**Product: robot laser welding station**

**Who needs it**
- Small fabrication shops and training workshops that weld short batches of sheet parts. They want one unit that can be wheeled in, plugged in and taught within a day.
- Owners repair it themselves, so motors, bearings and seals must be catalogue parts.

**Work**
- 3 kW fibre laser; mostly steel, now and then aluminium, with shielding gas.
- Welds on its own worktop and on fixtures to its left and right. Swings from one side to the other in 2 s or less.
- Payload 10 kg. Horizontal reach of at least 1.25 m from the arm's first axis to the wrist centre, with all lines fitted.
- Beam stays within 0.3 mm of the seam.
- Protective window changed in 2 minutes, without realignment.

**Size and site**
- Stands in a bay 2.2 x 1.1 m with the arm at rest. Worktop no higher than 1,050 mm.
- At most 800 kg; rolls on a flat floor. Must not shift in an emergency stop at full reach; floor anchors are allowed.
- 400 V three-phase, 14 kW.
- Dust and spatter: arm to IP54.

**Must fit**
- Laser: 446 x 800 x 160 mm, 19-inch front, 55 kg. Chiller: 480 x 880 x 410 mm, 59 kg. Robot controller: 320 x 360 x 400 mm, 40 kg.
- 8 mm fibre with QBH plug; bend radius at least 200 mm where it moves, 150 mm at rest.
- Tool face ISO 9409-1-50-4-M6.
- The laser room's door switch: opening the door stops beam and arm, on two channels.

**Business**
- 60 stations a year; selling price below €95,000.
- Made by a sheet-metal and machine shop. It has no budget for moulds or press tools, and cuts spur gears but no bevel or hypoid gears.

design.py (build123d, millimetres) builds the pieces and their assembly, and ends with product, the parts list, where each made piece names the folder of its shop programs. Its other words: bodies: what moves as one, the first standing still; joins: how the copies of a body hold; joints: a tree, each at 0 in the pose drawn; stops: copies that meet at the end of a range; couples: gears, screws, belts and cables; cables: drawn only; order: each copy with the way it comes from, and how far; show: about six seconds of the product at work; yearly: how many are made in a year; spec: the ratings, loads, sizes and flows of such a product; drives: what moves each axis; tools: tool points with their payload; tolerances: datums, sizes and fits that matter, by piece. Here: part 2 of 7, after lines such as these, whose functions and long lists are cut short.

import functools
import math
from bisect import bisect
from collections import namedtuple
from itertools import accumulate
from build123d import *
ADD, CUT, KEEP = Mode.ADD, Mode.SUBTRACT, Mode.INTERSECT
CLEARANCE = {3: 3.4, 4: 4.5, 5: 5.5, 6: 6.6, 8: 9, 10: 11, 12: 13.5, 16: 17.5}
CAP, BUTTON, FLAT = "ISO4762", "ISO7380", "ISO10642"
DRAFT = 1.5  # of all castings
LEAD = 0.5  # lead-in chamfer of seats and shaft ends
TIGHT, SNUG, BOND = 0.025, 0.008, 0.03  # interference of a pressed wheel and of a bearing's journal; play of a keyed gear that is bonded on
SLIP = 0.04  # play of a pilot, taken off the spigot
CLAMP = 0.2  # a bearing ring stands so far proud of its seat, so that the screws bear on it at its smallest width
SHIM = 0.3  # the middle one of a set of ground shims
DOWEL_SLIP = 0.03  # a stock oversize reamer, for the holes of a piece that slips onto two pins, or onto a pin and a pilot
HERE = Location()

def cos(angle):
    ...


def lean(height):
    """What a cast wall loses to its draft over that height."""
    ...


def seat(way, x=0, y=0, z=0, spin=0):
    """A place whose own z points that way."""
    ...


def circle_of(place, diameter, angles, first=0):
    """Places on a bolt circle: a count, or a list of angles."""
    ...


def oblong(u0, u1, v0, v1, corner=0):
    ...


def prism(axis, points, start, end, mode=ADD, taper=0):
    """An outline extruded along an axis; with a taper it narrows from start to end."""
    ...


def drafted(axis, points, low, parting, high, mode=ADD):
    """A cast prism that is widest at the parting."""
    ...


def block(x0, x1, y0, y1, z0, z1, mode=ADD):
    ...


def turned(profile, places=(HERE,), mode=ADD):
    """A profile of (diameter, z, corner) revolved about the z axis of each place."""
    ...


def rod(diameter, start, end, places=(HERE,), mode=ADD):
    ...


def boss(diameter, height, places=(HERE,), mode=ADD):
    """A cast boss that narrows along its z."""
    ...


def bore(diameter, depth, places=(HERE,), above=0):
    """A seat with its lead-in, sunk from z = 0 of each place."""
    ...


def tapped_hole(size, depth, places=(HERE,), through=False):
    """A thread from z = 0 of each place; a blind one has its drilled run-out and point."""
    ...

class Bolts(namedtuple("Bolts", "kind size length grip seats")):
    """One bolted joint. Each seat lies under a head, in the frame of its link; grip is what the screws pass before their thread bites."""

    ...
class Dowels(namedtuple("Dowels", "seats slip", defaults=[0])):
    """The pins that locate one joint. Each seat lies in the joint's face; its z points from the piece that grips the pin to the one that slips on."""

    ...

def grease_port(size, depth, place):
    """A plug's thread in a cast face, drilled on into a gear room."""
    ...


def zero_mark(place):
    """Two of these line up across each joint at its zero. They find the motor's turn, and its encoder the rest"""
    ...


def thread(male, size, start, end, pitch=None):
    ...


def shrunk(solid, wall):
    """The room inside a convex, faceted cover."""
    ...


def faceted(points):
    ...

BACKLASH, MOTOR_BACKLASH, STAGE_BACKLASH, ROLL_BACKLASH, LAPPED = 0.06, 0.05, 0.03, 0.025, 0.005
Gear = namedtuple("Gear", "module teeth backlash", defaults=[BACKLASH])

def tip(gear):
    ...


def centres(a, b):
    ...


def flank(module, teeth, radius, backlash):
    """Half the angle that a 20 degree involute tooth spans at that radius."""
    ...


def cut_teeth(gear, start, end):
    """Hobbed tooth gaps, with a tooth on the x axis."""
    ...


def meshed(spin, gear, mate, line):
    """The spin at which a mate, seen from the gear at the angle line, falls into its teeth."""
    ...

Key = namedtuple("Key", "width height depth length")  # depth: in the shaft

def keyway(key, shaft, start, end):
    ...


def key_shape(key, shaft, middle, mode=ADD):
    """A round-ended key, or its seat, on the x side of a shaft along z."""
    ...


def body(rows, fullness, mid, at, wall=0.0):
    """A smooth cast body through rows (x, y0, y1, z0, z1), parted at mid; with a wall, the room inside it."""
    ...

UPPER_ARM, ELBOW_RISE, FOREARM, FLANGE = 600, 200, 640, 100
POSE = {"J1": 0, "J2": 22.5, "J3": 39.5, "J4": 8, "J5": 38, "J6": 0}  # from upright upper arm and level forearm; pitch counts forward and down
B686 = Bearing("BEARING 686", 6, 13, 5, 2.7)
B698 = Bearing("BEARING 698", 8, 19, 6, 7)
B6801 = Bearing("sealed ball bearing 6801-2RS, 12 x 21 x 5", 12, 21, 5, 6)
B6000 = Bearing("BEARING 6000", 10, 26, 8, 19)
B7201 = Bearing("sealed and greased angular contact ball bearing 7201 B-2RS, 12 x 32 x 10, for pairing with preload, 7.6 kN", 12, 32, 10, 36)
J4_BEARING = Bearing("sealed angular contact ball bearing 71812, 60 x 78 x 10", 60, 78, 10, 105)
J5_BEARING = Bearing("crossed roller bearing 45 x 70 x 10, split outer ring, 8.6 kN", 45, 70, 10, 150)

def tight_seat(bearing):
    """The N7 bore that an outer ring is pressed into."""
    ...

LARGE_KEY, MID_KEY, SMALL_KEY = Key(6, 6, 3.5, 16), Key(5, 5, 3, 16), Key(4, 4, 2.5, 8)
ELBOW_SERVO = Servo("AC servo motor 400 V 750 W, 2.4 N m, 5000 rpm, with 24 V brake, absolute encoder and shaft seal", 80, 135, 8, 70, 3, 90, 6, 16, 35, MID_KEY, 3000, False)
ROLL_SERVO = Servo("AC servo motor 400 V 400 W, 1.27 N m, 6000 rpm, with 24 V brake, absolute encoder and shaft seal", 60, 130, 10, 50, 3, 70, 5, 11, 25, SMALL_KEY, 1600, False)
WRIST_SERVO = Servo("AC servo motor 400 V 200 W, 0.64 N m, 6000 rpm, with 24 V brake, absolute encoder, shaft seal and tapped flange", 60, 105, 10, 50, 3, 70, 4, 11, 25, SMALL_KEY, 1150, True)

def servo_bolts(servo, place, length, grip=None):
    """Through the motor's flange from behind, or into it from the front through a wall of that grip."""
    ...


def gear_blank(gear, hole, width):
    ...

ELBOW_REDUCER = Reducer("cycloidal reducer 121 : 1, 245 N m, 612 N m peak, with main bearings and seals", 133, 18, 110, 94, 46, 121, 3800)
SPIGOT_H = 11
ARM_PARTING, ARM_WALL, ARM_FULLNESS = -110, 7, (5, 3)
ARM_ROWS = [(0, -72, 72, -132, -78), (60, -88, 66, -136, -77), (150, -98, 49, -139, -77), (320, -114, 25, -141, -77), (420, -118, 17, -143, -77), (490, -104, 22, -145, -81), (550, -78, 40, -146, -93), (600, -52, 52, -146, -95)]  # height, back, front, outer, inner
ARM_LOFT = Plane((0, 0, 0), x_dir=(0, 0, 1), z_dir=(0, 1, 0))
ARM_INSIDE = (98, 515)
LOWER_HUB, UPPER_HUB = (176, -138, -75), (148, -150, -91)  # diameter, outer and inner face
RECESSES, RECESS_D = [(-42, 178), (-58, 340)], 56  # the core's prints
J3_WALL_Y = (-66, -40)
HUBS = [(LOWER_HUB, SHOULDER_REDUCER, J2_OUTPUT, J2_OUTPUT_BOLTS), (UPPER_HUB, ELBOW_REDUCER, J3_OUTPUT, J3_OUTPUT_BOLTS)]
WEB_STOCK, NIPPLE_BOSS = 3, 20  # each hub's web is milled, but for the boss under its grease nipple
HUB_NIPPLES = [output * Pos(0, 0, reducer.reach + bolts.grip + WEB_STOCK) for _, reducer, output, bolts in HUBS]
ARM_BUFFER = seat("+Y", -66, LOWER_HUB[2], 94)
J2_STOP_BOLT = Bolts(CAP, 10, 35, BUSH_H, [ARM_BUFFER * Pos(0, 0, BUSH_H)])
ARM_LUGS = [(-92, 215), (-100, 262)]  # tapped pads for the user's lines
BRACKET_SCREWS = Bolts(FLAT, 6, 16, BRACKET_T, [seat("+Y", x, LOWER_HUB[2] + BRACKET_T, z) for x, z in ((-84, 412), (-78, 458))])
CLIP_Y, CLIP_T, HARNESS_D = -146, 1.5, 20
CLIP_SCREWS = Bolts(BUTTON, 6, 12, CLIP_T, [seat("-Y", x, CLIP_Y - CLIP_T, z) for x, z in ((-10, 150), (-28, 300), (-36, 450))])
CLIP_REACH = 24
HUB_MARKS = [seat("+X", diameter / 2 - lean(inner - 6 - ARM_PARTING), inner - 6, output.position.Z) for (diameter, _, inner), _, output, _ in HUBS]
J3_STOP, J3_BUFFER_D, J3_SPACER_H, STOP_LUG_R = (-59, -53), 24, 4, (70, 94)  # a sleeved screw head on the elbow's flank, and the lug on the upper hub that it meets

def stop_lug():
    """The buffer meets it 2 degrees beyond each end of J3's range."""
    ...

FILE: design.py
def upper_arm_blank():
    with BuildPart() as blank:
        add(body(ARM_ROWS, ARM_FULLNESS, ARM_PARTING, ARM_LOFT))
        for (diameter, outer, inner), z in ((LOWER_HUB, 0), (UPPER_HUB, UPPER_ARM)):
            low, high = outer - ARM_PARTING, inner - ARM_PARTING
            turned([(0, low), (diameter + 2 * lean(low), low, 12), (diameter, 0), (diameter - 2 * lean(high), high), (0, high)], seat("+Y", 0, ARM_PARTING, z))
        drafted("Y", stop_lug(), ARM_PARTING - 8, ARM_PARTING, LOWER_HUB[2])
        inward = [ARM_BUFFER.position, *(place.position for place in BRACKET_SCREWS.seats), *(Vector(x, 0, z) for x, z in ARM_LUGS)]
        boss(26, LOWER_HUB[2] - ARM_PARTING, [seat("+Y", p.X, ARM_PARTING, p.Z) for p in inward])
        boss(26, 12, [seat("-Y", x, ARM_PARTING, z) for x, z in ARM_LUGS])
        boss(24, ARM_PARTING - CLIP_Y, [seat("-Y", place.position.X, ARM_PARTING, place.position.Z) for place in CLIP_SCREWS.seats])
        for _, reducer, output, bolts in HUBS:
            for web, seat_d in ((output * Pos(0, 0, reducer.reach + bolts.grip), reducer.output - 6), (output * seat("-Z", 0, 0, reducer.reach), reducer.output)):
                turned([(0, WEB_STOCK), (seat_d - 10, WEB_STOCK, 4), (seat_d - 6, 50), (0, 50)], web, CUT)
    return blank.part


def upper_arm_room():
    with BuildPart() as room:
        add(body(ARM_ROWS, ARM_FULLNESS, ARM_PARTING, ARM_LOFT, ARM_WALL))
        prism("Y", oblong(-170, 110, *ARM_INSIDE), -160, -60, KEEP)
        boss(RECESS_D + 2, 65, [seat("+Y", x, ARM_PARTING + 5, z) for x, z in RECESSES])
        pads = [(p.position.X, p.position.Z) for p in BRACKET_SCREWS.seats] + ARM_LUGS
        turned([(0, -19), (22, -19, 5), (22, 5), (0, 5)], [seat("+Y", x, LOWER_HUB[2], z) for x, z in pads], CUT)
        turned([(0, -29), (26, -29, 5), (26, 5), (0, 5)], ARM_BUFFER, CUT)
        turned([(0, -19), (20, -19, 5), (20, 5), (0, 5)], CLIP_SCREWS.seats, CUT)
    return room.part


def make_upper_arm():
    with BuildPart() as arm:
        add(upper_arm_blank())
        add(upper_arm_room(), mode=CUT)
        for ((_, outer, inner), reducer, output, bolts), nipple in zip(HUBS, HUB_NIPPLES):
            bore(reducer.output, inner - output.position.Y + reducer.reach, seat("+Y", 0, inner, output.position.Z), above=4)
            turned(oblong(NIPPLE_BOSS, reducer.output - 6, reducer.reach + bolts.grip, output.position.Y - outer + 4), output, CUT)
            bolts.clear()
            turned([(0, -9.2), (14, -5), (14, 0), (0, 0)], output * seat("-Z", 0, 0, reducer.reach), CUT)  # a pocket for grease
            tapped_hole(6, bolts.grip, nipple, through=True)
        tapped_hole(8, 12, [seat("+Y", x, LOWER_HUB[2], z) for x, z in ARM_LUGS])
        for bolts in (J2_STOP_BOLT, BRACKET_SCREWS, CLIP_SCREWS):
            bolts.tap()
        zero_mark(HUB_MARKS)
    return arm.part


def make_harness_clip():
    """A rubber-lined P-clip; its screw's seat is the origin."""
    with BuildPart() as clip:
        block(-CLIP_REACH, 8, -8, 8, -CLIP_T, 0)
        eye = seat("+Y", -CLIP_REACH, 0, HARNESS_D / 2)
        rod(HARNESS_D + 2 * CLIP_T, -8, 8, eye)
        block(-CLIP_REACH - 2, -CLIP_REACH + 2, -8, 8, -CLIP_T, 0)
        rod(HARNESS_D, -8, 8, eye, CUT)
        rod(CLEARANCE[6], -CLIP_T, 0, mode=CUT)
    return clip.part


# ---------------------------------------------------------------- elbow, J3, and the roll drive, J4

ELBOW_BACK, ELBOW_FRONT, ELBOW_LEFT, ELBOW_LOW, ELBOW_TOP, ELBOW_WALL = -72, 70, 70, -72, 274, 7
PLATE_FRONT, GEAR_ROOM_FRONT, CASE_FRONT, CASE_LOW, CASE_ROUND, RING_FRONT, FOREARM_BACK = 82, 129, 143, 38, 10, 157, 166
ELBOW_STOCK = 6  # on both flanks, which are milled flat
J4_GEAR, J4_PINION = Gear(1.5, 76, ROLL_BACKLASH), Gear(1.5, 17, ROLL_BACKLASH)  # three spur stages, 53 : 1 in all
J4_WHEEL, J4_IDLER, MOTOR_GEAR = Gear(1, 68, STAGE_BACKLASH), Gear(1, 17, STAGE_BACKLASH), Gear(1, 23, MOTOR_BACKLASH)
WHEEL_W, WHEEL_BORE, J4_GEAR_W, J4_BORE = 10, 12, 16, 50
J4_KEY = Key(6, 4, 2.5, 20)
J4_AXIS = (0, ELBOW_RISE)
J4_OUTPUT_AXIS = (0, ELBOW_RISE - centres(J4_GEAR, J4_PINION))
J4_IDLER_AXIS = (-20, J4_OUTPUT_AXIS[1] - math.sqrt(centres(J4_WHEEL, J4_IDLER) ** 2 - 20 ** 2))
J4_MOTOR_AXIS = (J4_IDLER_AXIS[0] + 42, J4_IDLER_AXIS[1] - math.sqrt(centres(J4_WHEEL, MOTOR_GEAR) ** 2 - 42 ** 2))
STAGE_X = (84, 97, 110)  # where each stage's wheel begins


def bearing_of(a, b):
    """The angle from one axis (y, z) to another, for gears that stand on seat("+X")."""
    return math.degrees(math.atan2(b[0] - a[0], a[1] - b[1]))


J4_SPIN = POSE["J4"] + 180
J4_OUTPUT_SPIN = meshed(J4_SPIN, J4_GEAR, J4_PINION, bearing_of(J4_AXIS, J4_OUTPUT_AXIS))
J4_IDLER_SPIN = meshed(J4_OUTPUT_SPIN, J4_WHEEL, J4_IDLER, bearing_of(J4_OUTPUT_AXIS, J4_IDLER_AXIS))
J4_MOTOR_SPIN = meshed(J4_IDLER_SPIN, J4_WHEEL, MOTOR_GEAR, bearing_of(J4_IDLER_AXIS, J4_MOTOR_AXIS))
J3_REDUCER = seat("-Y", 0, J3_WALL_Y[0], 0)
J3_MOTOR = seat("-Y", 0, J3_WALL_Y[1], 0, 45 + 45)
J4_MOTOR = seat("+X", ELBOW_FRONT, *J4_MOTOR_AXIS, 180)
J3_WINDOW = 112
HOUSING_TOP = Pos(ELBOW_FRONT, 0, ELBOW_TOP) * Rot(0, -DRAFT, 0)
RISER, RISER_H = HOUSING_TOP * Pos(-27, 0, 0), 38
CASE_DOWELS = [(-56, 122), (58, 62)]
PLATE_DOWELS = Dowels([seat("-X", ELBOW_FRONT, y, z) for y, z in ((-47, 0), (0, 265))], DOWEL_SLIP)
CASE_NIPPLE, J4_OUTLET = seat("+X", CASE_FRONT, 14, 108), Pos(105, 0, ELBOW_TOP)
J3_OUTLET = seat("-Z", 0, -49, ELBOW_LOW + lean(ELBOW_FRONT))
ELBOW_LUGS, LUG_H, ELBOW_HATCH_T = [(0, 88), (42, 60)], 16, 4
MOTOR_WAY = oblong(J4_MOTOR_AXIS[0] - 31.5, J4_MOTOR_AXIS[0] + 31.5, J4_MOTOR_AXIS[1] - 31.5, J4_MOTOR_AXIS[1] + 31.5, 10.5)  # the roll motor comes out backward
JUNCTION, JUNCTION_PITCH = seat("-X", ELBOW_BACK, 12, -28), 20
JUNCTION_HOLE = seat("-X", ELBOW_BACK, 10, 2)

J3_CASE_BOLTS = Bolts(CAP, 5, 30, ELBOW_REDUCER.flange, circle_of(J3_REDUCER * Pos(0, 0, ELBOW_REDUCER.flange), 121, 12, 15))
J3_MOTOR_BOLTS = servo_bolts(ELBOW_SERVO, J3_MOTOR, 20)
J4_MOTOR_BOLTS = servo_bolts(ROLL_SERVO, J4_MOTOR, 20)
ELBOW_HATCH_SCREWS = Bolts(CAP, 4, 12, ELBOW_HATCH_T, [seat("-X", ELBOW_BACK - ELBOW_HATCH_T, y, z) for y in (-15.5, 58.5) for z in (48, 100)])
CASE_BOLTS = Bolts(CAP, 5, 70, 58, [seat("+X", ELBOW_FRONT + 58, y, z) for y, z in ((-40, 256), (42, 256), (-55, 150), (59, 150), (-54, 56))])
PLATE_BOLTS = Bolts(CAP, 5, 20, 6, [seat("+X", ELBOW_FRONT + 6, y, -55) for y in (-52, 56)])
RING_SCREWS = Bolts(CAP, 4, 16, 9, circle_of(seat("+X", CASE_FRONT + 9, *J4_AXIS), 116, 6, 30))
RISER_BOLTS = Bolts(CAP, 6, 25, 18, [RISER * Pos(0, y, 18) for y in (-14, 16)])
CAP_SCREWS = Bolts(CAP, 4, 10, 3, [seat("+Y", x, ELBOW_LEFT + 3, z) for x, z in ((-42, 56), (45, 70), (48, -45))])
JUNCTION_SCREWS = Bolts(CAP, 4, 10, 3, [JUNCTION * Pos(0, y, 3) for y in (-45, 45)])
HOOD_SCREWS = Bolts(CAP, 5, 12, 5, [seat("-X", ELBOW_BACK - 5, y, -50) for y in (-30, 50)])
J3_STOP_BOLT = Bolts(CAP, 12, 20, J3_SPACER_H, [seat("-Y", J3_STOP[0], J3_WALL_Y[0] - J3_SPACER_H, J3_STOP[1])])
CASE_CLIP_SCREW = Bolts(BUTTON, 6, 12, CLIP_T, [seat("+X", CASE_FRONT + CLIP_T, -6, 52)])  # the one place on the elbow that never passes behind the upper arm


def elbow_outline(low=ELBOW_LOW, stock=0, wall=0):
    right, left = J3_WALL_Y[0] - stock + wall, ELBOW_LEFT + stock - wall
    return [(right, low + wall, 14 + stock), (left, low + wall, 14 + stock), (left, ELBOW_TOP - wall, 46 + stock - wall), (right, ELBOW_TOP - wall, 48 + stock - wall)]


def elbow_side(wall=0):
    """The housing seen from its flank: the back slopes up to the barrel."""
    return [(ELBOW_BACK + wall, ELBOW_LOW - 5), (ELBOW_FRONT + 40, ELBOW_LOW - 5), (ELBOW_FRONT + 40, ELBOW_TOP + 5), (14 + wall, ELBOW_TOP + 5), (-8 + wall, 205, 60), (ELBOW_BACK + wall, 112 - wall / 2, 20)]


def elbow_blank():
    with BuildPart() as blank:
        prism("X", elbow_outline(stock=ELBOW_STOCK), ELBOW_FRONT, ELBOW_BACK - 1, taper=DRAFT)
        prism("Y", elbow_side(), -90, 90, KEEP)
        add(faceted([(62, 85, 290), (5, 25, 290), (-10, 85, 100), (-70, 60, 120), (-80, 90, 92), (-80, 90, 290), (-80, 25, 290)]), mode=CUT)  # the facet behind the left flank
    return blank.part


def elbow_room():
    with BuildPart() as room:
        prism("X", elbow_outline(wall=ELBOW_WALL), ELBOW_FRONT, ELBOW_BACK, taper=DRAFT / 2)
        prism("Y", elbow_side(ELBOW_WALL), -90, 90, KEEP)
        add(faceted([(70, 80, 290), (13, 20, 290), (-2, 80, 97), (-66, 54, 116), (-80, 90, 86), (-80, 90, 290), (-80, 20, 290)]), mode=CUT)
        prism("X", [(-80, -90), (J3_WALL_Y[1] + 3, -90), (J3_WALL_Y[1] + 3, 62, 8), (-80, 100)], ELBOW_BACK, ELBOW_FRONT, CUT)  # the reducer's wall
        for place in CASE_BOLTS.seats + PLATE_BOLTS.seats:
            y, z = place.position.Y, place.position.Z
            turned([(0, 0), (20, 0), (20, 30, 8), (0, 30)], seat("-X", ELBOW_FRONT, y, z), CUT)
            turned([(0, 0), (20, 0), (20, 30, 8), (0, 30)], seat("-X", ELBOW_FRONT, y * 1.1, z + (6 if z > 200 else -6 if z < 0 else 0)), CUT)
        turned([(0, 0), (16, 0), (16, 18, 6), (0, 18)], PLATE_DOWELS.seats[1], CUT)
    return room.part


def make_elbow_housing():
    with BuildPart() as housing:
        add(elbow_blank())
        add(elbow_room(), mode=CUT)
        block(-100, 100, J3_WALL_Y[0], ELBOW_LEFT, -100, 300, KEEP)
        bore(ELBOW_REDUCER.spigot, SPIGOT_H + 1, J3_REDUCER)
        rod(J3_WINDOW, J3_WALL_Y[1], ELBOW_LEFT, seat("+Y"), CUT)
        rod(ELBOW_SERVO.pilot, *J3_WALL_Y, seat("+Y"), CUT)
        J3_MOTOR_BOLTS.tap(through=J3_WALL_Y[1] - J3_WALL_Y[0])
        for bolts in (J3_CASE_BOLTS, CASE_BOLTS, PLATE_BOLTS, J3_STOP_BOLT):
            bolts.tap()
        PLATE_DOWELS.ream(1)
        grease_port(6, 38, J3_OUTLET)
        for bolts in (RISER_BOLTS, CAP_SCREWS, JUNCTION_SCREWS, HOOD_SCREWS, ELBOW_HATCH_SCREWS):
            bolts.tap(through=ELBOW_WALL + 3, above=0.5)
        prism("X", MOTOR_WAY, ELBOW_BACK, ELBOW_BACK + ELBOW_WALL + 1.5, CUT)
        rod(32, -ELBOW_WALL - 1, 0, JUNCTION_HOLE, CUT)
    return housing.part


def make_elbow_hatch():
    """Shuts the roll motor's way out, and carries two tapped lugs for the user's lines."""
    with BuildPart() as hatch:
        prism("X", oblong(-21, 64, 38, 109, 5), ELBOW_BACK - ELBOW_HATCH_T, ELBOW_BACK)
        lugs = [seat("-X", ELBOW_BACK - LUG_H, y, z) for y, z in ELBOW_LUGS]
        rod(26, -LUG_H, 0, lugs)
        tapped_hole(8, LUG_H, lugs, through=True)
        ELBOW_HATCH_SCREWS.clear()
    return hatch.part


def make_gear_plate():
    """Closes the elbow housing, and carries the roll motor and the rear bearings"""
    with BuildPart() as plate:
        prism("X", elbow_outline(), ELBOW_FRONT, PLATE_FRONT)
        bore(tight_seat(J4_BEARING), J4_BEARING.width, seat("-X", ELBOW_FRONT, *J4_AXIS))
        rod(J4_BEARING.outside - 6, ELBOW_FRONT, PLATE_FRONT, seat("+X", 0, *J4_AXIS), CUT)
        bore(tight_seat(B6000), B6000.width, [seat("+X", PLATE_FRONT, *axis) for axis in (J4_OUTPUT_AXIS, J4_IDLER_AXIS)])
        rod(B6000.outside - 4, -B6000.width - 1, 0, [seat("+X", PLATE_FRONT, *axis) for axis in (J4_OUTPUT_AXIS, J4_IDLER_AXIS)], CUT)
        bore(ROLL_SERVO.pilot, PLATE_FRONT - ELBOW_FRONT, J4_MOTOR * seat("-Z"))
        J4_MOTOR_BOLTS.tap(through=PLATE_FRONT - ELBOW_FRONT)
        PLATE_BOLTS.clear(sunk=6)
        CASE_BOLTS.clear()
        rod(5, ELBOW_FRONT, PLATE_FRONT, [seat("+X", 0, *spot) for spot in CASE_DOWELS], CUT)
        PLATE_DOWELS.ream(-1)
    return plate.part


def make_gear_case():
    with BuildPart() as case:
        prism("X", elbow_outline(CASE_LOW), PLATE_FRONT, CASE_FRONT)
        fillet(case.faces().sort_by(Axis.X)[-1].edges(), CASE_ROUND)
        for axis, gear in ((J4_AXIS, J4_GEAR), (J4_OUTPUT_AXIS, J4_WHEEL), (J4_IDLER_AXIS, J4_WHEEL), (J4_MOTOR_AXIS, Gear(1, 35))):
            rod(tip(gear) + 5, PLATE_FRONT, GEAR_ROOM_FRONT, seat("+X", 0, *axis), CUT)
        pockets = [seat("-X", GEAR_ROOM_FRONT, *axis) for axis in (J4_OUTPUT_AXIS, J4_IDLER_AXIS)]
        bore(tight_seat(B6000), B6000.width, pockets)
        rod(B6000.outside - 4, -B6000.width - 1, 0, pockets, CUT)
        bore(tight_seat(J4_BEARING), J4_BEARING.width, seat("+X", CASE_FRONT, *J4_AXIS))
        rod(J4_BEARING.outside - 6, GEAR_ROOM_FRONT, CASE_FRONT, seat("+X", 0, *J4_AXIS), CUT)
        CASE_BOLTS.clear(sunk=20)
        RING_SCREWS.tap()
        turned([(0, 0), (5 + DOWEL_SLIP, 0), (5 + DOWEL_SLIP, -11), (0, -11.9)], [seat("-X", PLATE_FRONT, *spot) for spot in CASE_DOWELS], CUT)
        tapped_hole(6, CASE_FRONT - GEAR_ROOM_FRONT, CASE_NIPPLE, through=True)
        tapped_hole(6, 14, J4_OUTLET, through=True)
        CASE_CLIP_SCREW.tap()
    return case.part


SEAL = (65, 80, 8)
SEAL_RING = [(J4_BEARING.outside - 6, 0), (128, 0), (128, RING_FRONT - CASE_FRONT, 4), (SEAL[1], RING_FRONT - CASE_FRONT, -LEAD), (SEAL[1], RING_FRONT - CASE_FRONT - SEAL[2]), (J4_BEARING.outside - 6, RING_FRONT - CASE_FRONT - SEAL[2])]
SEAL_RING_AT = seat("+X", CASE_FRONT, *J4_AXIS)
SEAL_RING_MARK = seat("-X", -64, 0, 6)


def make_seal_ring():
    with BuildPart() as ring:
        turned(SEAL_RING)
        RING_SCREWS.clear(SEAL_RING_AT, sunk=6)
        zero_mark(SEAL_RING_MARK)
    return ring.part


J4_NUT_H, J4_THREAD = 9, 1.5
J4_TAIL = ELBOW_FRONT - J4_NUT_H - 1
ROLL_SHAFT = [(J4_BORE, J4_TAIL, -1), (J4_BEARING.bore, J4_TAIL, -1), (J4_BEARING.bore, ELBOW_FRONT - 0.65), (J4_BEARING.bore - 2.4, ELBOW_FRONT - 0.65), (J4_BEARING.bore - 2.4, ELBOW_FRONT + 2.5), (J4_BEARING.bore, ELBOW_FRONT + 2.5), (J4_BEARING.bore, CASE_FRONT),
              (SEAL[0], CASE_FRONT, -1), (SEAL[0], RING_FRONT + 1), (114, RING_FRONT + 1, -LEAD), (114, FOREARM_BACK, -LEAD), (60 - SLIP, FOREARM_BACK), (60 - SLIP, FOREARM_BACK + 4, -LEAD), (J4_BORE, FOREARM_BACK + 4, -1)]
ROLL_AXIS = seat("+X", spin=180)  # in the forearm's frame
J4_KEY_X = STAGE_X[2] + 1 + J4_KEY.length / 2
ROLL_MARK = seat("+X", 57, 0, FOREARM_BACK - 4)


def make_roll_shaft():
    """Hollow, for the wrist's cables; M60 x 1.5 at its tail"""
    with BuildPart() as shaft:
        turned(ROLL_SHAFT)
        key_shape(J4_KEY, J4_BEARING.bore, J4_KEY_X, CUT)
        FOREARM_BOLTS.tap(ROLL_AXIS, through=FOREARM_BACK - RING_FRONT - 1)
        FOREARM_DOWEL.ream(-1, ROLL_AXIS, FOREARM_BACK - RING_FRONT - 1)
        zero_mark(ROLL_MARK)
    return shaft.part


def make_roll_nut():
    with BuildPart() as nut:
        turned([(J4_BEARING.bore, 0), (66, 0), (74, 2), (74, J4_NUT_H), (J4_BEARING.bore, J4_NUT_H)])
        rod(6, 0, J4_NUT_H, circle_of(HERE, 76, 4), CUT)
    return nut.part


J4_HUB = CASE_FRONT - J4_BEARING.width - STAGE_X[2]
ROLL_GEAR = [*gear_blank(J4_GEAR, J4_BEARING.bore + SLIP, J4_GEAR_W)[:3], (67, J4_GEAR_W), (67, J4_HUB, -0.3), (J4_BEARING.bore + SLIP, J4_HUB, -LEAD)]
ROLL_PRELOAD = 0.02  # the spacer is ground so much shorter than the housing's shoulders ask, and the nut draws the two bearings together, back to back
ROLL_SPACER_L = STAGE_X[2] - ELBOW_FRONT - J4_BEARING.width - ROLL_PRELOAD
ROLL_SPACER = oblong(J4_BEARING.bore + 0.3, 66, 0, ROLL_SPACER_L, -0.3)


def make_roll_gear():
    with BuildPart() as gear:
        turned(ROLL_GEAR)
        cut_teeth(J4_GEAR, 0, J4_GEAR_W)
        keyway(J4_KEY, J4_BEARING.bore, 0, J4_HUB)
    return gear.part


def make_roll_spacer():
    with BuildPart() as spacer:
        turned(ROLL_SPACER)
    return spacer.part


def pinion_shaft(gear, shoulder, start, end):
    """A pinion between two journals, with a seat for the wheel behind it."""
    journal, collar, back, front = B6000.bore, WHEEL_BORE + TIGHT, PLATE_FRONT - B6000.width, GEAR_ROOM_FRONT + B6000.width
    return [(0, back), (journal, back, -LEAD), (journal, PLATE_FRONT), (collar, PLATE_FRONT, -0.3), (collar, shoulder), (WHEEL_BORE + 2, shoulder), (WHEEL_BORE + 2, start), (tip(gear), start, -0.3), (tip(gear), end, -0.3),
            (WHEEL_BORE + 1, end), (WHEEL_BORE + 1, GEAR_ROOM_FRONT), (journal, GEAR_ROOM_FRONT), (journal, front, -LEAD), (0, front)]


OUTPUT_TEETH, IDLER_TEETH = (STAGE_X[2] - 2, STAGE_X[2] + J4_GEAR_W + 2), (STAGE_X[1] - 1, STAGE_X[1] + WHEEL_W + 1)
OUTPUT_PINION = pinion_shaft(J4_PINION, STAGE_X[1] + WHEEL_W, *OUTPUT_TEETH)
IDLER_PINION = pinion_shaft(J4_IDLER, STAGE_X[0] + WHEEL_W, *IDLER_TEETH)
ROLL_WHEEL = gear_blank(J4_WHEEL, WHEEL_BORE, WHEEL_W)
SMALL_GEAR = gear_blank(MOTOR_GEAR, WRIST_SERVO.shaft + BOND, WHEEL_W)


def make_output_pinion():
    with BuildPart() as shaft:
        turned(OUTPUT_PINION)
        cut_teeth(J4_PINION, *OUTPUT_TEETH)
        key_shape(SMALL_KEY, WHEEL_BORE, STAGE_X[1] + WHEEL_W / 2, CUT)
    return shaft.part


def make_idler_pinion():
    with BuildPart() as shaft:
        turned(IDLER_PINION)
        cut_teeth(J4_IDLER, *IDLER_TEETH)
        key_shape(SMALL_KEY, WHEEL_BORE, STAGE_X[0] + WHEEL_W / 2, CUT)
    return shaft.part


def make_roll_wheel():
    with BuildPart() as gear:
        turned(ROLL_WHEEL)
        cut_teeth(J4_WHEEL, 0, WHEEL_W)
        keyway(SMALL_KEY, WHEEL_BORE, 0, WHEEL_W)
    return gear.part


def make_small_gear():
    """The roll motor's pinion, and both spur pairs of the wrist."""
    with BuildPart() as gear:
        turned(SMALL_GEAR)
        cut_teeth(MOTOR_GEAR, 0, WHEEL_W)
        keyway(SMALL_KEY, WRIST_SERVO.shaft, 0, WHEEL_W)
    return gear.part


SHELL = 3  # wall of the small printed covers


def make_elbow_cap():
    """The dark, faceted cover over the elbow's motor."""
    rim = [(-62, -50), (-62, 62), (-20, 101), (110, 90), (140, 68), (82, -45), (52, -62), (-45, -62)]
    crown = [(-25, 110, -28), (-27, 110, 50), (-15, 106, 81), (48, 110, 90), (112, 96, 88), (97, 112, -36)]
    skin = faceted([(x, ELBOW_LEFT, z) for x, z in rim] + crown)
    with BuildPart() as cap:
        add(skin)
        add(shrunk(skin, SHELL), mode=CUT)
        rod(13, -SHELL, 45, CAP_SCREWS.seats)
        add(skin, mode=KEEP)
        rod(J3_WINDOW - 4, ELBOW_LEFT, ELBOW_LEFT + SHELL + 0.5, seat("+Y"), CUT)
        CAP_SCREWS.clear(sunk=45)
        for x in range(-30, 31, 12):  # vents in the underside
            block(x - 2.5, x + 2.5, ELBOW_LEFT + 8, ELBOW_LEFT + 20, -70, -35, CUT)
    return cap.part


HOOD_GLAND, GLAND_THREAD = Pos(-50.5, 12, -99) * Rot(0, 90 + math.degrees(math.atan2(17, 58)), 0), 25  # on the slanted face under the housing

def make_junction_hood():
    """The yellow box behind the elbow, over the harness's plugs."""
    left = [(-183, -46), (-176, -125), (-59, -128), (-42, -70), (-60, -36), (-156, -28)]
    right = [(-172, -20), (-176, -125), (-59, -128), (-42, -70), (-60, 26), (-140, 12)]
    skin = faceted([(x, 90, z) for x, z in left] + [(x, y, z) for x, z in right for y in (-50, 45)])
    with BuildPart() as hood:
        add(skin)
        add(shrunk(skin, SHELL), mode=CUT)
        block(ELBOW_BACK - SHELL, 0, -60, 100, ELBOW_LOW - SHELL, 40)
        rod(15, -HOOD_SCREWS.grip, 120, HOOD_SCREWS.seats)
        add(skin, mode=KEEP)
        block(ELBOW_BACK, 0, -60, 100, ELBOW_LOW, 40, CUT)
        prism("X", [(-42, -42, 3), (66, -42, 3), (66, -12, 6), (34, 20, 6), (-42, 20, 6)], ELBOW_BACK - SHELL - 1, ELBOW_BACK, CUT)
        rod(GLAND_THREAD + 0.3, -SHELL - 1, 1, HOOD_GLAND, CUT)
        HOOD_SCREWS.clear(sunk=120)
    return hood.part


POWER_TIER, SIGNAL_TIER, JUNCTION_HALF = (3, 29), (33, 47), 13


def make_junction():
    """Splits the arm's harness among J3 to J6: four power plugs with poles 8 apart, an earthed barrier, and four encoder plugs"""
    with BuildPart() as bank:
        prism("Z", oblong(-JUNCTION_HALF, JUNCTION_HALF, -51, 51, 3), 0, POWER_TIER[0])
        block(-JUNCTION_HALF, JUNCTION_HALF, -2 * JUNCTION_PITCH, 2 * JUNCTION_PITCH, POWER_TIER[1], SIGNAL_TIER[0])
        for k in range(4):
            y = (k - 1.5) * JUNCTION_PITCH
            block(-JUNCTION_HALF, JUNCTION_HALF, y - 9.5, y + 9.5, *POWER_TIER)
            block(-JUNCTION_HALF, JUNCTION_HALF, y - 7, y + 7, *SIGNAL_TIER)
        JUNCTION_SCREWS.clear(JUNCTION)
    return bank.part


# ---------------------------------------------------------------- forearm and wrist, J5 and J6

TUBE_R, TUBE_WALL, TUBE_FLANGE = 57, 6, 13
BOX_OUT, BOX_IN, BOX_H, BOX_CHAMFER, BOX_WALL = -108, -25, 56, 12, 5
FOREARM_FRONT, FRONT_WALL = 500, 12
MOTOR_Y, PINION_Y, HYPOID_OFFSET = -64, -87, 19
HATCH, HATCH_T = oblong(240, 480, -36, 36, 10), 3
MOUNT_X, MOUNT_T, MOUNT_FOOT, MOUNT_TOP = 343, 12, -32, -95
GEAR_X, GEAR_POCKET = FOREARM_FRONT + 2, 20
J5_MOTOR = seat("+X", FOREARM_FRONT - FRONT_WALL, MOTOR_Y, HYPOID_OFFSET, 180)
J6_MOTOR = seat("+X", MOUNT_X, MOTOR_Y, -HYPOID_OFFSET, 180)
WRIST_FLANGE_T, WRIST_IN, WRIST_R, WRIST_SHOULDER, RING_ROOM, PINION_WAY = 12, -64, 45, -76, 76, 21
PINION_BEARING_X = (FOREARM_FRONT + GEAR_POCKET, 587)  # a pair back to back, the front one close behind the mesh
PINION_SHOULDER, PINION_NUT_H = PINION_BEARING_X[1] + B7201.width, 7
PINION_SEAL = (17, 25, 4)  # before each front bearing, on the pinion's ground collar: the oil stays with the hypoid sets
PINION_SEAL_X = PINION_SHOULDER + SHIM + 0.5 + PINION_SEAL[2]  # its open side, on the floor of its seat
WRIST_FACE = WRIST_IN - CLAMP
J5_RATIO, J6_RATIO = 60, 10  # of the hypoid sets
J5_FACE, J6_FACE = PINION_Y + 6, PINION_Y - 6  # their rings' pitch faces
RIB_END = 526

FOREARM_BOLTS = Bolts(CAP, 6, 20, TUBE_FLANGE, circle_of(seat("+X", FOREARM_BACK + TUBE_FLANGE), 78, [-25, 21, 67, 113, 159, 205]))  # where a driver reaches down the tube
J5_MOTOR_BOLTS = servo_bolts(WRIST_SERVO, J5_MOTOR, 14, 7)
J6_MOTOR_BOLTS = servo_bolts(WRIST_SERVO, J6_MOTOR, 20, MOUNT_T)
MOUNT_BOLTS = Bolts(CAP, 4, 70, MOUNT_FOOT - MOUNT_TOP, [seat("-Y", MOUNT_X + 7.5, MOUNT_TOP, z) for z in (-1, 13)])
HATCH_SCREWS = Bolts(BUTTON, 4, 10, HATCH_T, [seat("-Y", x, BOX_OUT - HATCH_T, z) for x in (262, 360, 458) for z in (-40, 40)])
WRIST_BOLTS = Bolts(CAP, 5, 22, WRIST_FLANGE_T, [seat("+X", FOREARM_FRONT + WRIST_FLANGE_T, y, side * z) for y, z in ((-53, 48.5), (-75, 48.5), (-33, 18)) for side in (-1, 1)])
RETAINER_T = 3
PINION_SCREWS = Bolts(BUTTON, 4, 12, RETAINER_T + CLAMP, [seat("-X", PINION_BEARING_X[0] - RETAINER_T, y, z) for y, z in ((PINION_Y - 11, 0), (PINION_Y + 11, 0), (-69, -30), (-69, 30))])
RETAINER_SCREWS = Bolts(FLAT, 3, 8, RETAINER_T + CLAMP, circle_of(seat("+Y", FOREARM, WRIST_IN + RETAINER_T, 0), 80, 8, 22.5))
WRIST_COVER_SCREWS = Bolts(BUTTON, 3, 8, HATCH_T, circle_of(seat("-Y", FOREARM, BOX_OUT - HATCH_T, 0), 83, 6))
TUBE_BOSS_X = 203
BOX_PLUGS, TOP_PLUG = [*(seat("+Y", 470, BOX_IN - 2, z) for z in (-34, 34)), seat("+Y", TUBE_BOSS_X, TUBE_R + 3, 0)], Pos(347, -78, BOX_H)  # threads for the user's lines
FOREARM_DOWEL = Dowels([seat("+X", FOREARM_BACK, -39, 0)])
WRIST_DOWELS = Dowels([seat("+X", FOREARM_FRONT, y, z) for y, z in ((-89, -47), (-32, 32))], DOWEL_SLIP)  # they hold the centres of both spur pairs
J5_OIL_PLUGS = [seat(way, FOREARM - 6, -93, side * WRIST_R) for way, side in (("+Z", 1), ("-Z", -1))]  # fill and drain of the hypoid sets' oil bath
SPUR_PLUGS = [seat(way, FOREARM_FRONT + WRIST_FLANGE_T / 2, MOTOR_Y, side * BOX_H) for way, side in (("+Z", 1), ("-Z", -1))]  # the spur pairs run in grease, which goes in at one and out at the other


def box_section(inner, wall=0):
    return [(BOX_OUT + wall, -BOX_H + wall, 0.6 * wall - BOX_CHAMFER), (inner, -BOX_H + wall, 0.6 * wall), (inner, BOX_H - wall, 0.6 * wall), (BOX_OUT + wall, BOX_H - wall, 0.6 * wall - BOX_CHAMFER)]


def forearm_blank():
    with BuildPart() as blank:
        rod(2 * TUBE_R, FOREARM_BACK, FOREARM_FRONT, seat("+X"))
        prism("X", box_section(0), FOREARM_BACK, FOREARM_FRONT)
        boss(24, 10, seat("+Y", TUBE_BOSS_X, TUBE_R - 3, 0))
        plan = [(FOREARM_BACK - 10, -59), (192, -59), (200, -72), (214, -76), (224, BOX_OUT - 6), (FOREARM_FRONT + 10, BOX_OUT - 6), (FOREARM_FRONT + 10, BOX_IN), (404, BOX_IN, 8), (372, 20, 40), (340, 62), (FOREARM_BACK - 10, 62)]
        drafted("Z", plan, -TUBE_R - 1, 0, TUBE_R + 1, KEEP)
    return blank.part


def forearm_passage(end):
    """The bore of the tube, flattened where it runs along the motors' box."""
    with BuildPart() as passage:
        rod(2 * (TUBE_R - TUBE_WALL), FOREARM_BACK + TUBE_FLANGE, end, seat("+X"))
        drafted("Z", [(FOREARM_BACK, -60), (236, -60), (236, BOX_IN + 0.3), (end, BOX_IN + 0.3), (end, 60), (FOREARM_BACK, 60)], -TUBE_R, 0, TUBE_R, KEEP)
    return passage.part


def forearm_room():
    with BuildPart() as room:
        prism("X", box_section(BOX_IN - 6, BOX_WALL), 205, FOREARM_FRONT - FRONT_WALL)
        prism("Z", [(205, -20), (205, -62), (222, -72), (229, BOX_OUT + 8), (FOREARM_FRONT, BOX_OUT + 8), (FOREARM_FRONT, -20)], -BOX_H, BOX_H, KEEP)
        block(MOUNT_X - 6, MOUNT_X + MOUNT_T + 6, MOUNT_FOOT, 0, -BOX_H, BOX_H, CUT)
        prism("Y", HATCH, -90, BOX_OUT - 10)
        add(forearm_passage(420))
    return room.part


def make_forearm():
    with BuildPart() as forearm:
        add(forearm_blank())
        add(forearm_room(), mode=CUT)
        bore(60, TUBE_FLANGE, seat("-X", FOREARM_BACK))
        FOREARM_BOLTS.clear()
        bore(WRIST_SERVO.pilot, FRONT_WALL, J5_MOTOR * Pos(0, 0, FRONT_WALL))
        drive = seat("+X", FOREARM_FRONT, MOTOR_Y, -HYPOID_OFFSET)
        bore(tight_seat(B6801), B6801.width, drive)
        rod(B6801.outside - 3, -FRONT_WALL, 0, drive, CUT)
        J5_MOTOR_BOLTS.clear(sunk=5)
        WRIST_BOLTS.tap()
        FOREARM_DOWEL.ream(1)
        WRIST_DOWELS.ream(-1)
        MOUNT_BOLTS.tap(through=9)
        HATCH_SCREWS.tap(through=9)
        rod(12, 0, 3, BOX_PLUGS, CUT)
        tapped_hole(6, 6, [*BOX_PLUGS[:2], TOP_PLUG], through=True)
        tapped_hole(6, 10, BOX_PLUGS[2], through=True)
    return forearm.part


def make_forearm_hatch():
    with BuildPart() as hatch:
        prism("Y", oblong(232, 490, -45, 45, 10), BOX_OUT, BOX_OUT - HATCH_T)
        HATCH_SCREWS.clear()
    return hatch.part


def make_motor_mount():
    """Holds the J6 motor behind that of J5"""
    with BuildPart() as mount:
        prism("X", [(MOUNT_FOOT, -49), (MOUNT_FOOT, 19), (MOUNT_TOP, 19), (MOUNT_TOP, -49, -5)], MOUNT_X, MOUNT_X + MOUNT_T)
        bore(WRIST_SERVO.pilot, WRIST_SERVO.spigot + 0.5, J6_MOTOR * seat("-Z"))
        rod(27, 0, MOUNT_T, J6_MOTOR, CUT)
        J6_MOTOR_BOLTS.clear()
        MOUNT_BOLTS.clear()
    return mount.part


COUPLING_X, COUPLING_L = MOUNT_X + MOUNT_T + 1, 25
COUPLING_SCREWS = [seat("-Y", 0, -WRIST_SERVO.shaft / 2 - 6, z) for z in (4.5, COUPLING_L - 4.5)]
DRIVE_BACK = COUPLING_X + COUPLING_L / 2 + 1
DRIVE_BAR, DRIVE_JOURNAL = 14, FOREARM_FRONT - B6801.width
DRIVE_SHAFT = [(0, DRIVE_BACK), (WRIST_SERVO.shaft, DRIVE_BACK, -LEAD), (WRIST_SERVO.shaft, COUPLING_X + COUPLING_L), (DRIVE_BAR, COUPLING_X + COUPLING_L), (DRIVE_BAR, DRIVE_JOURNAL), (B6801.bore + SNUG, DRIVE_JOURNAL),
               (B6801.bore + SNUG, GEAR_X, -0.3), (WRIST_SERVO.shaft, GEAR_X), (WRIST_SERVO.shaft, GEAR_X + WHEEL_W + 1, -LEAD), (0, GEAR_X + WHEEL_W + 1)]


def make_drive_shaft():
    """Passes under the J5 motor"""
    with BuildPart() as shaft:
        turned(DRIVE_SHAFT)
        key_shape(SMALL_KEY, WRIST_SERVO.shaft, GEAR_X + WHEEL_W / 2, CUT)
    return shaft.part


def make_coupling():
    """A beam coupling with a keyway and two set screws."""
    with BuildPart() as coupling:
        turned([(WRIST_SERVO.shaft, 0), (24, 0), (24, 9), (21, 9), (21, 16), (24, 16), (24, COUPLING_L), (WRIST_SERVO.shaft, COUPLING_L)])
        keyway(SMALL_KEY, WRIST_SERVO.shaft, 0, COUPLING_L / 2)
        rod(4, -8, 1, COUPLING_SCREWS, CUT)
    return coupling.part


def spur_room(play=0):
    reach = B7201.outside / 2 + 1 - play
    return oblong(PINION_Y - reach, MOTOR_Y + 14 - play, -HYPOID_OFFSET - reach, HYPOID_OFFSET + reach, 13 - play)


def pinion_seats(x):
    return [seat("-X", x, PINION_Y, z) for z in (HYPOID_OFFSET, -HYPOID_OFFSET)]


def make_wrist_arm():
    root = FOREARM_FRONT + WRIST_FLANGE_T
    with BuildPart() as arm:
        prism("X", box_section(BOX_IN - 1), FOREARM_FRONT, root)
        side = [(root, -42), (RIB_END + 8, -42, 40), (585, -40, 40), (FOREARM - 22, -WRIST_R, 40), (FOREARM + WRIST_R, -WRIST_R, WRIST_R)]
        prism("Y", side + [(x, -z, *r) for x, z, *r in side[::-1]], BOX_OUT, WRIST_FACE)
        block(root, RIB_END, WRIST_FACE, -45, -42, 42)
        floor = PINION_BEARING_X[0] + CLAMP
        prism("X", spur_room(), FOREARM_FRONT, floor, CUT)
        bore(tight_seat(B7201), PINION_SHOULDER + SHIM - floor, pinion_seats(floor))
        bore(PINION_SEAL[1], PINION_SEAL_X - PINION_SHOULDER - SHIM, pinion_seats(PINION_SHOULDER + SHIM))
        rod(PINION_WAY, floor - FOREARM + 18, 0, pinion_seats(floor), CUT)
        bore(J5_BEARING.outside, J5_BEARING.width - CLAMP, seat("+Y", FOREARM, WRIST_FACE, 0))
        rod(J5_BEARING.outside - 7, WRIST_SHOULDER, WRIST_FACE, seat("+Y", FOREARM), CUT)
        rod(RING_ROOM, BOX_OUT, WRIST_SHOULDER, seat("+Y", FOREARM), CUT)
        WRIST_BOLTS.clear()
        WRIST_DOWELS.ream(1, through=WRIST_FLANGE_T)
        tapped_hole(6, 9, J5_OIL_PLUGS, through=True)
        tapped_hole(6, 22, SPUR_PLUGS, through=True)
        for bolts in (PINION_SCREWS, RETAINER_SCREWS, WRIST_COVER_SCREWS):
            bolts.tap()
    return arm.part


def make_pinion_retainer():
    """Clamps the outer rings of both hypoid pinions against their shims"""
    with BuildPart() as plate:
        prism("X", spur_room(0.5), PINION_BEARING_X[0] - RETAINER_T, PINION_BEARING_X[0])
        rod(B7201.outside - 6, 0, RETAINER_T, pinion_seats(PINION_BEARING_X[0]), CUT)
        PINION_SCREWS.clear()
    return plate.part


RETAINER = seat("+Y", FOREARM, WRIST_IN, 0)
WRIST_COVER = seat("-Y", FOREARM, BOX_OUT, 0)
J5_SEAL, J6_SEAL, TOOL_SEAL, SEAL_LIP_D = (50, 58, 4), (55, 63, 6), (75, 85, 5), 64  # each lip runs on hardened, ground steel
SEAL_LIP_H = J5_SEAL[2] + 0.5
BEARING_RETAINER = [(J5_SEAL[1], 0, -0.3), (2 * WRIST_R, 0, -0.3), (2 * WRIST_R, RETAINER_T, -0.3), (SEAL_LIP_D, RETAINER_T), (SEAL_LIP_D, SEAL_LIP_H, -0.3), (J5_SEAL[1], SEAL_LIP_H, -0.3)]


def make_bearing_retainer():
    """Clamps the bend bearing's split ring, and carries its lip seal."""
    with BuildPart() as ring:
        turned(BEARING_RETAINER)
        RETAINER_SCREWS.clear(RETAINER)
        zero_mark(Pos(4 - WRIST_R, 0, RETAINER_T))
    return ring.part


def make_wrist_cover():
    with BuildPart() as cover:
        rod(2 * WRIST_R + 2, 0, HATCH_T)
        WRIST_COVER_SCREWS.clear(WRIST_COVER)
    return cover.part


def spacer(bearing, length):
    """Between two outer rings."""
    inside = bearing.outside - 3
    return [(inside, 0), (bearing.outside - SLIP, 0, -0.3), (bearing.outside - SLIP, length, -0.3), (inside, length)]


PINION_SPACER_L = PINION_BEARING_X[1] - PINION_BEARING_X[0] - B7201.width  # inner and outer spacer are ground alike, so the lock nut gives the pair its preload
PINION_SPACER = spacer(B7201, PINION_SPACER_L)


def make_pinion_spacer():
    with BuildPart() as tube:
        turned(PINION_SPACER)
    return tube.part


def make_hypoid_pinion(start, end):
    """Its head runs from start to end before the wrist's axis. The teeth are"""
    collar, journal = PINION_SHOULDER, B7201.bore + SNUG
    with BuildPart() as pinion:
        turned([(0, GEAR_X - 1), (WRIST_SERVO.shaft, GEAR_X - 1, -LEAD), (WRIST_SERVO.shaft, GEAR_X + WHEEL_W), (journal, GEAR_X + WHEEL_W, -0.3), (journal, collar), (PINION_SEAL[0], collar), (PINION_SEAL[0], collar + 5), (11, collar + 9),
                (11, FOREARM - start), (11.8, FOREARM - start), (11.8, FOREARM - end, -1), (0, FOREARM - end)])
        key_shape(SMALL_KEY, WRIST_SERVO.shaft, GEAR_X + WHEEL_W / 2, CUT)
    return pinion.part


PINION_THREAD = thread(True, B7201.bore, (0, 0, GEAR_X + WHEEL_W), (0, 0, PINION_BEARING_X[0] + 2), 1)


def make_pinion_nut():
    with BuildPart() as nut:
        turned([(B7201.bore, 0), (17, 0), (21, 1.5), (21, PINION_NUT_H), (B7201.bore, PINION_NUT_H)])
        rod(3, 0, PINION_NUT_H, circle_of(HERE, 21, 4), CUT)
    return nut.part


BOSS_D, BOSS_IN, BOSS_OUT, MITRE_ROOM = 72, -28, -60, 42
MITRE_STEPS = [(MITRE_ROOM, -54), (34, -58.5), (30, -61.5)]  # diameter and floor: the room follows the gears
J6_GEAR, J6_PINION, MITRE = Gear(1, 76, STAGE_BACKLASH), Gear(1, 17, STAGE_BACKLASH), Gear(1.25, 20, LAPPED)
J6_SHAFT_Y = -centres(J6_GEAR, J6_PINION)
RING_BACK, RING_FACE, HOUSING_FACE, J6_GEAR_X, J6_GEAR_W, PASSAGE = 44, 74, 90, 65, 8, 50
FLANGE_D, FLANGE_SEAL_X = TOOL_SEAL[0], HOUSING_FACE - TOOL_SEAL[2]
J6_BEARING_X = (24, 57)
SHAFT_D, SHAFT_FLAT, MITRE_TOE, MITRE_BACK = 8, 3.3, 9.5, 17.5 - SHIM
RING_HALF, RING_OUT, PINION_POCKET = 54, -63, tip(J6_PINION) + 1
RING_OUTLINE = [(RING_HALF, -RING_HALF, -28), (RING_HALF, RING_HALF, -28), (-34, RING_HALF, 10), (RING_OUT, 25, 10), (RING_OUT, -25, 10), (-34, -RING_HALF, 10)]
CORD_WAY, GROOVE_W = (46, 13.25), 2  # radii of the housing's O-ring round the bearing and round the pinion's pocket, and the width of a face groove
J6_PINION_SPIN = meshed(POSE["J6"], J6_GEAR, J6_PINION, -90)
CROSS_SPIN = 180 / MITRE.teeth - J6_PINION_SPIN
J5_INNER = WRIST_IN - J5_BEARING.width
WRIST_AXIS = seat("-Y")

RING_SPIGOT, RING_CIRCLE, CROSS_BOSS_D = 2, 36, 22  # the bend's ring is centred in the bearing's bore, and clamps the inner ring
JOURNAL_END, CROSS_BOSS_END = J5_INNER + RING_SPIGOT + CLAMP, J5_INNER - CLAMP
J5_RING_SCREWS = Bolts(FLAT, 4, 16, JOURNAL_END - J5_FACE - 1, circle_of(seat("-Y", 0, J5_FACE + 1, 0), RING_CIRCLE, 6))
RING_DOWELS = Dowels(circle_of(seat("-Y", 0, JOURNAL_END, 0), RING_CIRCLE, 2, 30))  # they carry J5's torque
HOUSING_DOWELS = Dowels(circle_of(seat("+X", RING_FACE), 102, 2, 45), DOWEL_SLIP)  # they hold the centres of the flange's gears
J6_OIL_PLUGS = [seat(way, J6_GEAR_X + J6_GEAR_W / 2, 0, side * RING_HALF) for way, side in (("+Z", 1), ("-Z", -1))]
BOSS_MARK, FLANGE_MARK = seat("-X", -BOSS_D / 2, BOSS_OUT + 5, 0), seat("-Y", 0, -FLANGE_D / 2, FLANGE - 6)
BOSS_CAP_SCREWS = Bolts(FLAT, 3, 8, 3, circle_of(seat("+Y", 0, BOSS_IN + 3, 0), 58, 4, 45))
HOUSING_GRIP = 11
HOUSING_SCREWS = Bolts(CAP, 4, 20, HOUSING_GRIP, [place for k in range(8) for place in circle_of(seat("+X", RING_FACE + HOUSING_GRIP), 114 if k in (5, 6) else 105, 1, 22.5 + 45 * k)])  # two stand out, beside the pinion
FLANGE_SCREWS = Bolts(CAP, 4, 25, 17 + CLAMP, circle_of(seat("+X", RING_FACE + 20), 60, 6))
SPACER_SCREW = seat("+Z", 36, J6_SHAFT_Y, 26)
SPACER_SCREW_L = 12


def make_j5_ring():
    """The bend's hypoid ring."""
    hub, nose, face, spigot = SHIM - J5_INNER, -J5_INNER - RING_SPIGOT, -J5_FACE, J5_BEARING.bore - SNUG
    with BuildPart() as ring:
        turned([(13.5, hub), (CROSS_BOSS_D + 0.5, hub), (CROSS_BOSS_D + 0.5, nose), (spigot, nose, -0.3), (spigot, hub), (52, hub), (52, face - 4), (72, face - 4), (72, face), (58, face), (56, face - 1), (13.5, face - 1)])
        J5_RING_SCREWS.clear(WRIST_AXIS)
        RING_DOWELS.ream(1, WRIST_AXIS, J5_RING_SCREWS.grip)
    return ring.part


def d_bore(start, end):
    with BuildPart() as hole:
        rod(SHAFT_D + BOND + SNUG, start, end)
        block(SHAFT_FLAT + BOND, SHAFT_D, -SHAFT_D, SHAFT_D, start, end, CUT)
    return hole.part


CROSS_END = -J6_FACE + 8
END_WASHER_T = 1
CROSS_SCREW = Bolts(BUTTON, 4, 8, END_WASHER_T + CLAMP, [Pos(0, 0, CROSS_END + CLAMP + END_WASHER_T)])  # draws the ring against the end of its flat


def make_j6_ring():
    """The flange drive's hypoid ring. The teeth are"""
    hub, face = -J5_INNER, -J6_FACE
    with BuildPart() as ring:
        turned([(0, hub), (10.5, hub), (12.5, hub + 1), (12.5, face + 2), (38, face + 2), (40, face), (54, face), (54, CROSS_END + CLAMP), (0, CROSS_END + CLAMP)])
        add(d_bore(face - 2, CROSS_END + 1), mode=CUT)
        rod(SHAFT_D + BOND + SNUG, hub, face - 2, mode=CUT)
    return ring.part


def make_mitre_gear():
    """One of a lapped pair of straight mitre gears with a D bore; its apex is the origin, and a shim or collar behind it sets the mesh."""
    m, pitch = MITRE.module, MITRE.module * MITRE.teeth / 2
    cone, virtual = pitch / cos(45), MITRE.teeth / cos(45)
    side = [(math.tan(math.pi / 4 + math.atan(m * k / cone)), flank(m, virtual, cone + m * k, MITRE.backlash) / cos(45)) for k in (-1.25, -0.5, 0, 0.5, 1)]
    tooth = [(r, -a) for r, a in side] + side[::-1]
    outline = [(r * math.cos(a + k * math.tau / MITRE.teeth), r * math.sin(a + k * math.tau / MITRE.teeth)) for k in range(MITRE.teeth) for r, a in tooth]
    with BuildPart() as gear:
        add(Solid.make_loft([Wire.make_polygon([(x * z, y * z, z) for x, y in outline]) for z in (7, 15)], ruled=True))
        turned([(0, MITRE_TOE), (17, MITRE_TOE), (21, 7.5), (28, 11), (21, 14.5), (0, 14.5)], mode=KEEP)
        turned([(0, 14), (12, 14), (12, MITRE_BACK - 1), (10.5, MITRE_BACK), (0, MITRE_BACK)])
        add(d_bore(7, MITRE_BACK - 1), mode=CUT)
        rod(SHAFT_D + BOND + SNUG, MITRE_BACK - 1, MITRE_BACK, mode=CUT)
    return gear.part


CROSS_START, CROSS_STEP = -BOSS_IN - 1.5, MITRE_TOE - J6_SHAFT_Y
CROSS_SHAFT = [(0, CROSS_START), (B686.bore, CROSS_START, -0.3), (B686.bore, CROSS_STEP), (SHAFT_D + SNUG, CROSS_STEP, -0.3), (SHAFT_D + SNUG, CROSS_END, -0.3), (0, CROSS_END)]
FLANGE_TEETH = (J6_GEAR_X - 1, J6_GEAR_X + J6_GEAR_W)
FLANGE_PINION = [(0, MITRE_TOE), (SHAFT_D, MITRE_TOE, -0.3), (SHAFT_D, J6_BEARING_X[1] + B698.width), (11, J6_BEARING_X[1] + B698.width), (11, FLANGE_TEETH[0]), (tip(J6_PINION), FLANGE_TEETH[0], -0.3), (tip(J6_PINION), FLANGE_TEETH[1], -0.3), (0, FLANGE_TEETH[1])]
FLANGE_SPACER = spacer(B698, J6_BEARING_X[1] - J6_BEARING_X[0] - B698.width)


def make_cross_shaft():
    """Carries J6's drive through the bend's axis"""
    with BuildPart() as shaft:
        turned(CROSS_SHAFT)
        block(SHAFT_FLAT, SHAFT_D, -SHAFT_D, SHAFT_D, 0, MITRE_BACK - 1 - J6_SHAFT_Y, CUT)
        block(SHAFT_FLAT, SHAFT_D, -SHAFT_D, SHAFT_D, -J6_FACE - 2, CROSS_END, CUT)
        CROSS_SCREW.tap()
    return shaft.part


def make_flange_pinion():
    with BuildPart() as shaft:
        turned(FLANGE_PINION)
        cut_teeth(J6_PINION, *FLANGE_TEETH)
        block(SHAFT_FLAT, SHAFT_D, -SHAFT_D, SHAFT_D, 0, MITRE_BACK - 1, CUT)
    return shaft.part


def make_flange_spacer():
    with BuildPart() as tube:
        turned(FLANGE_SPACER)
    return tube.part
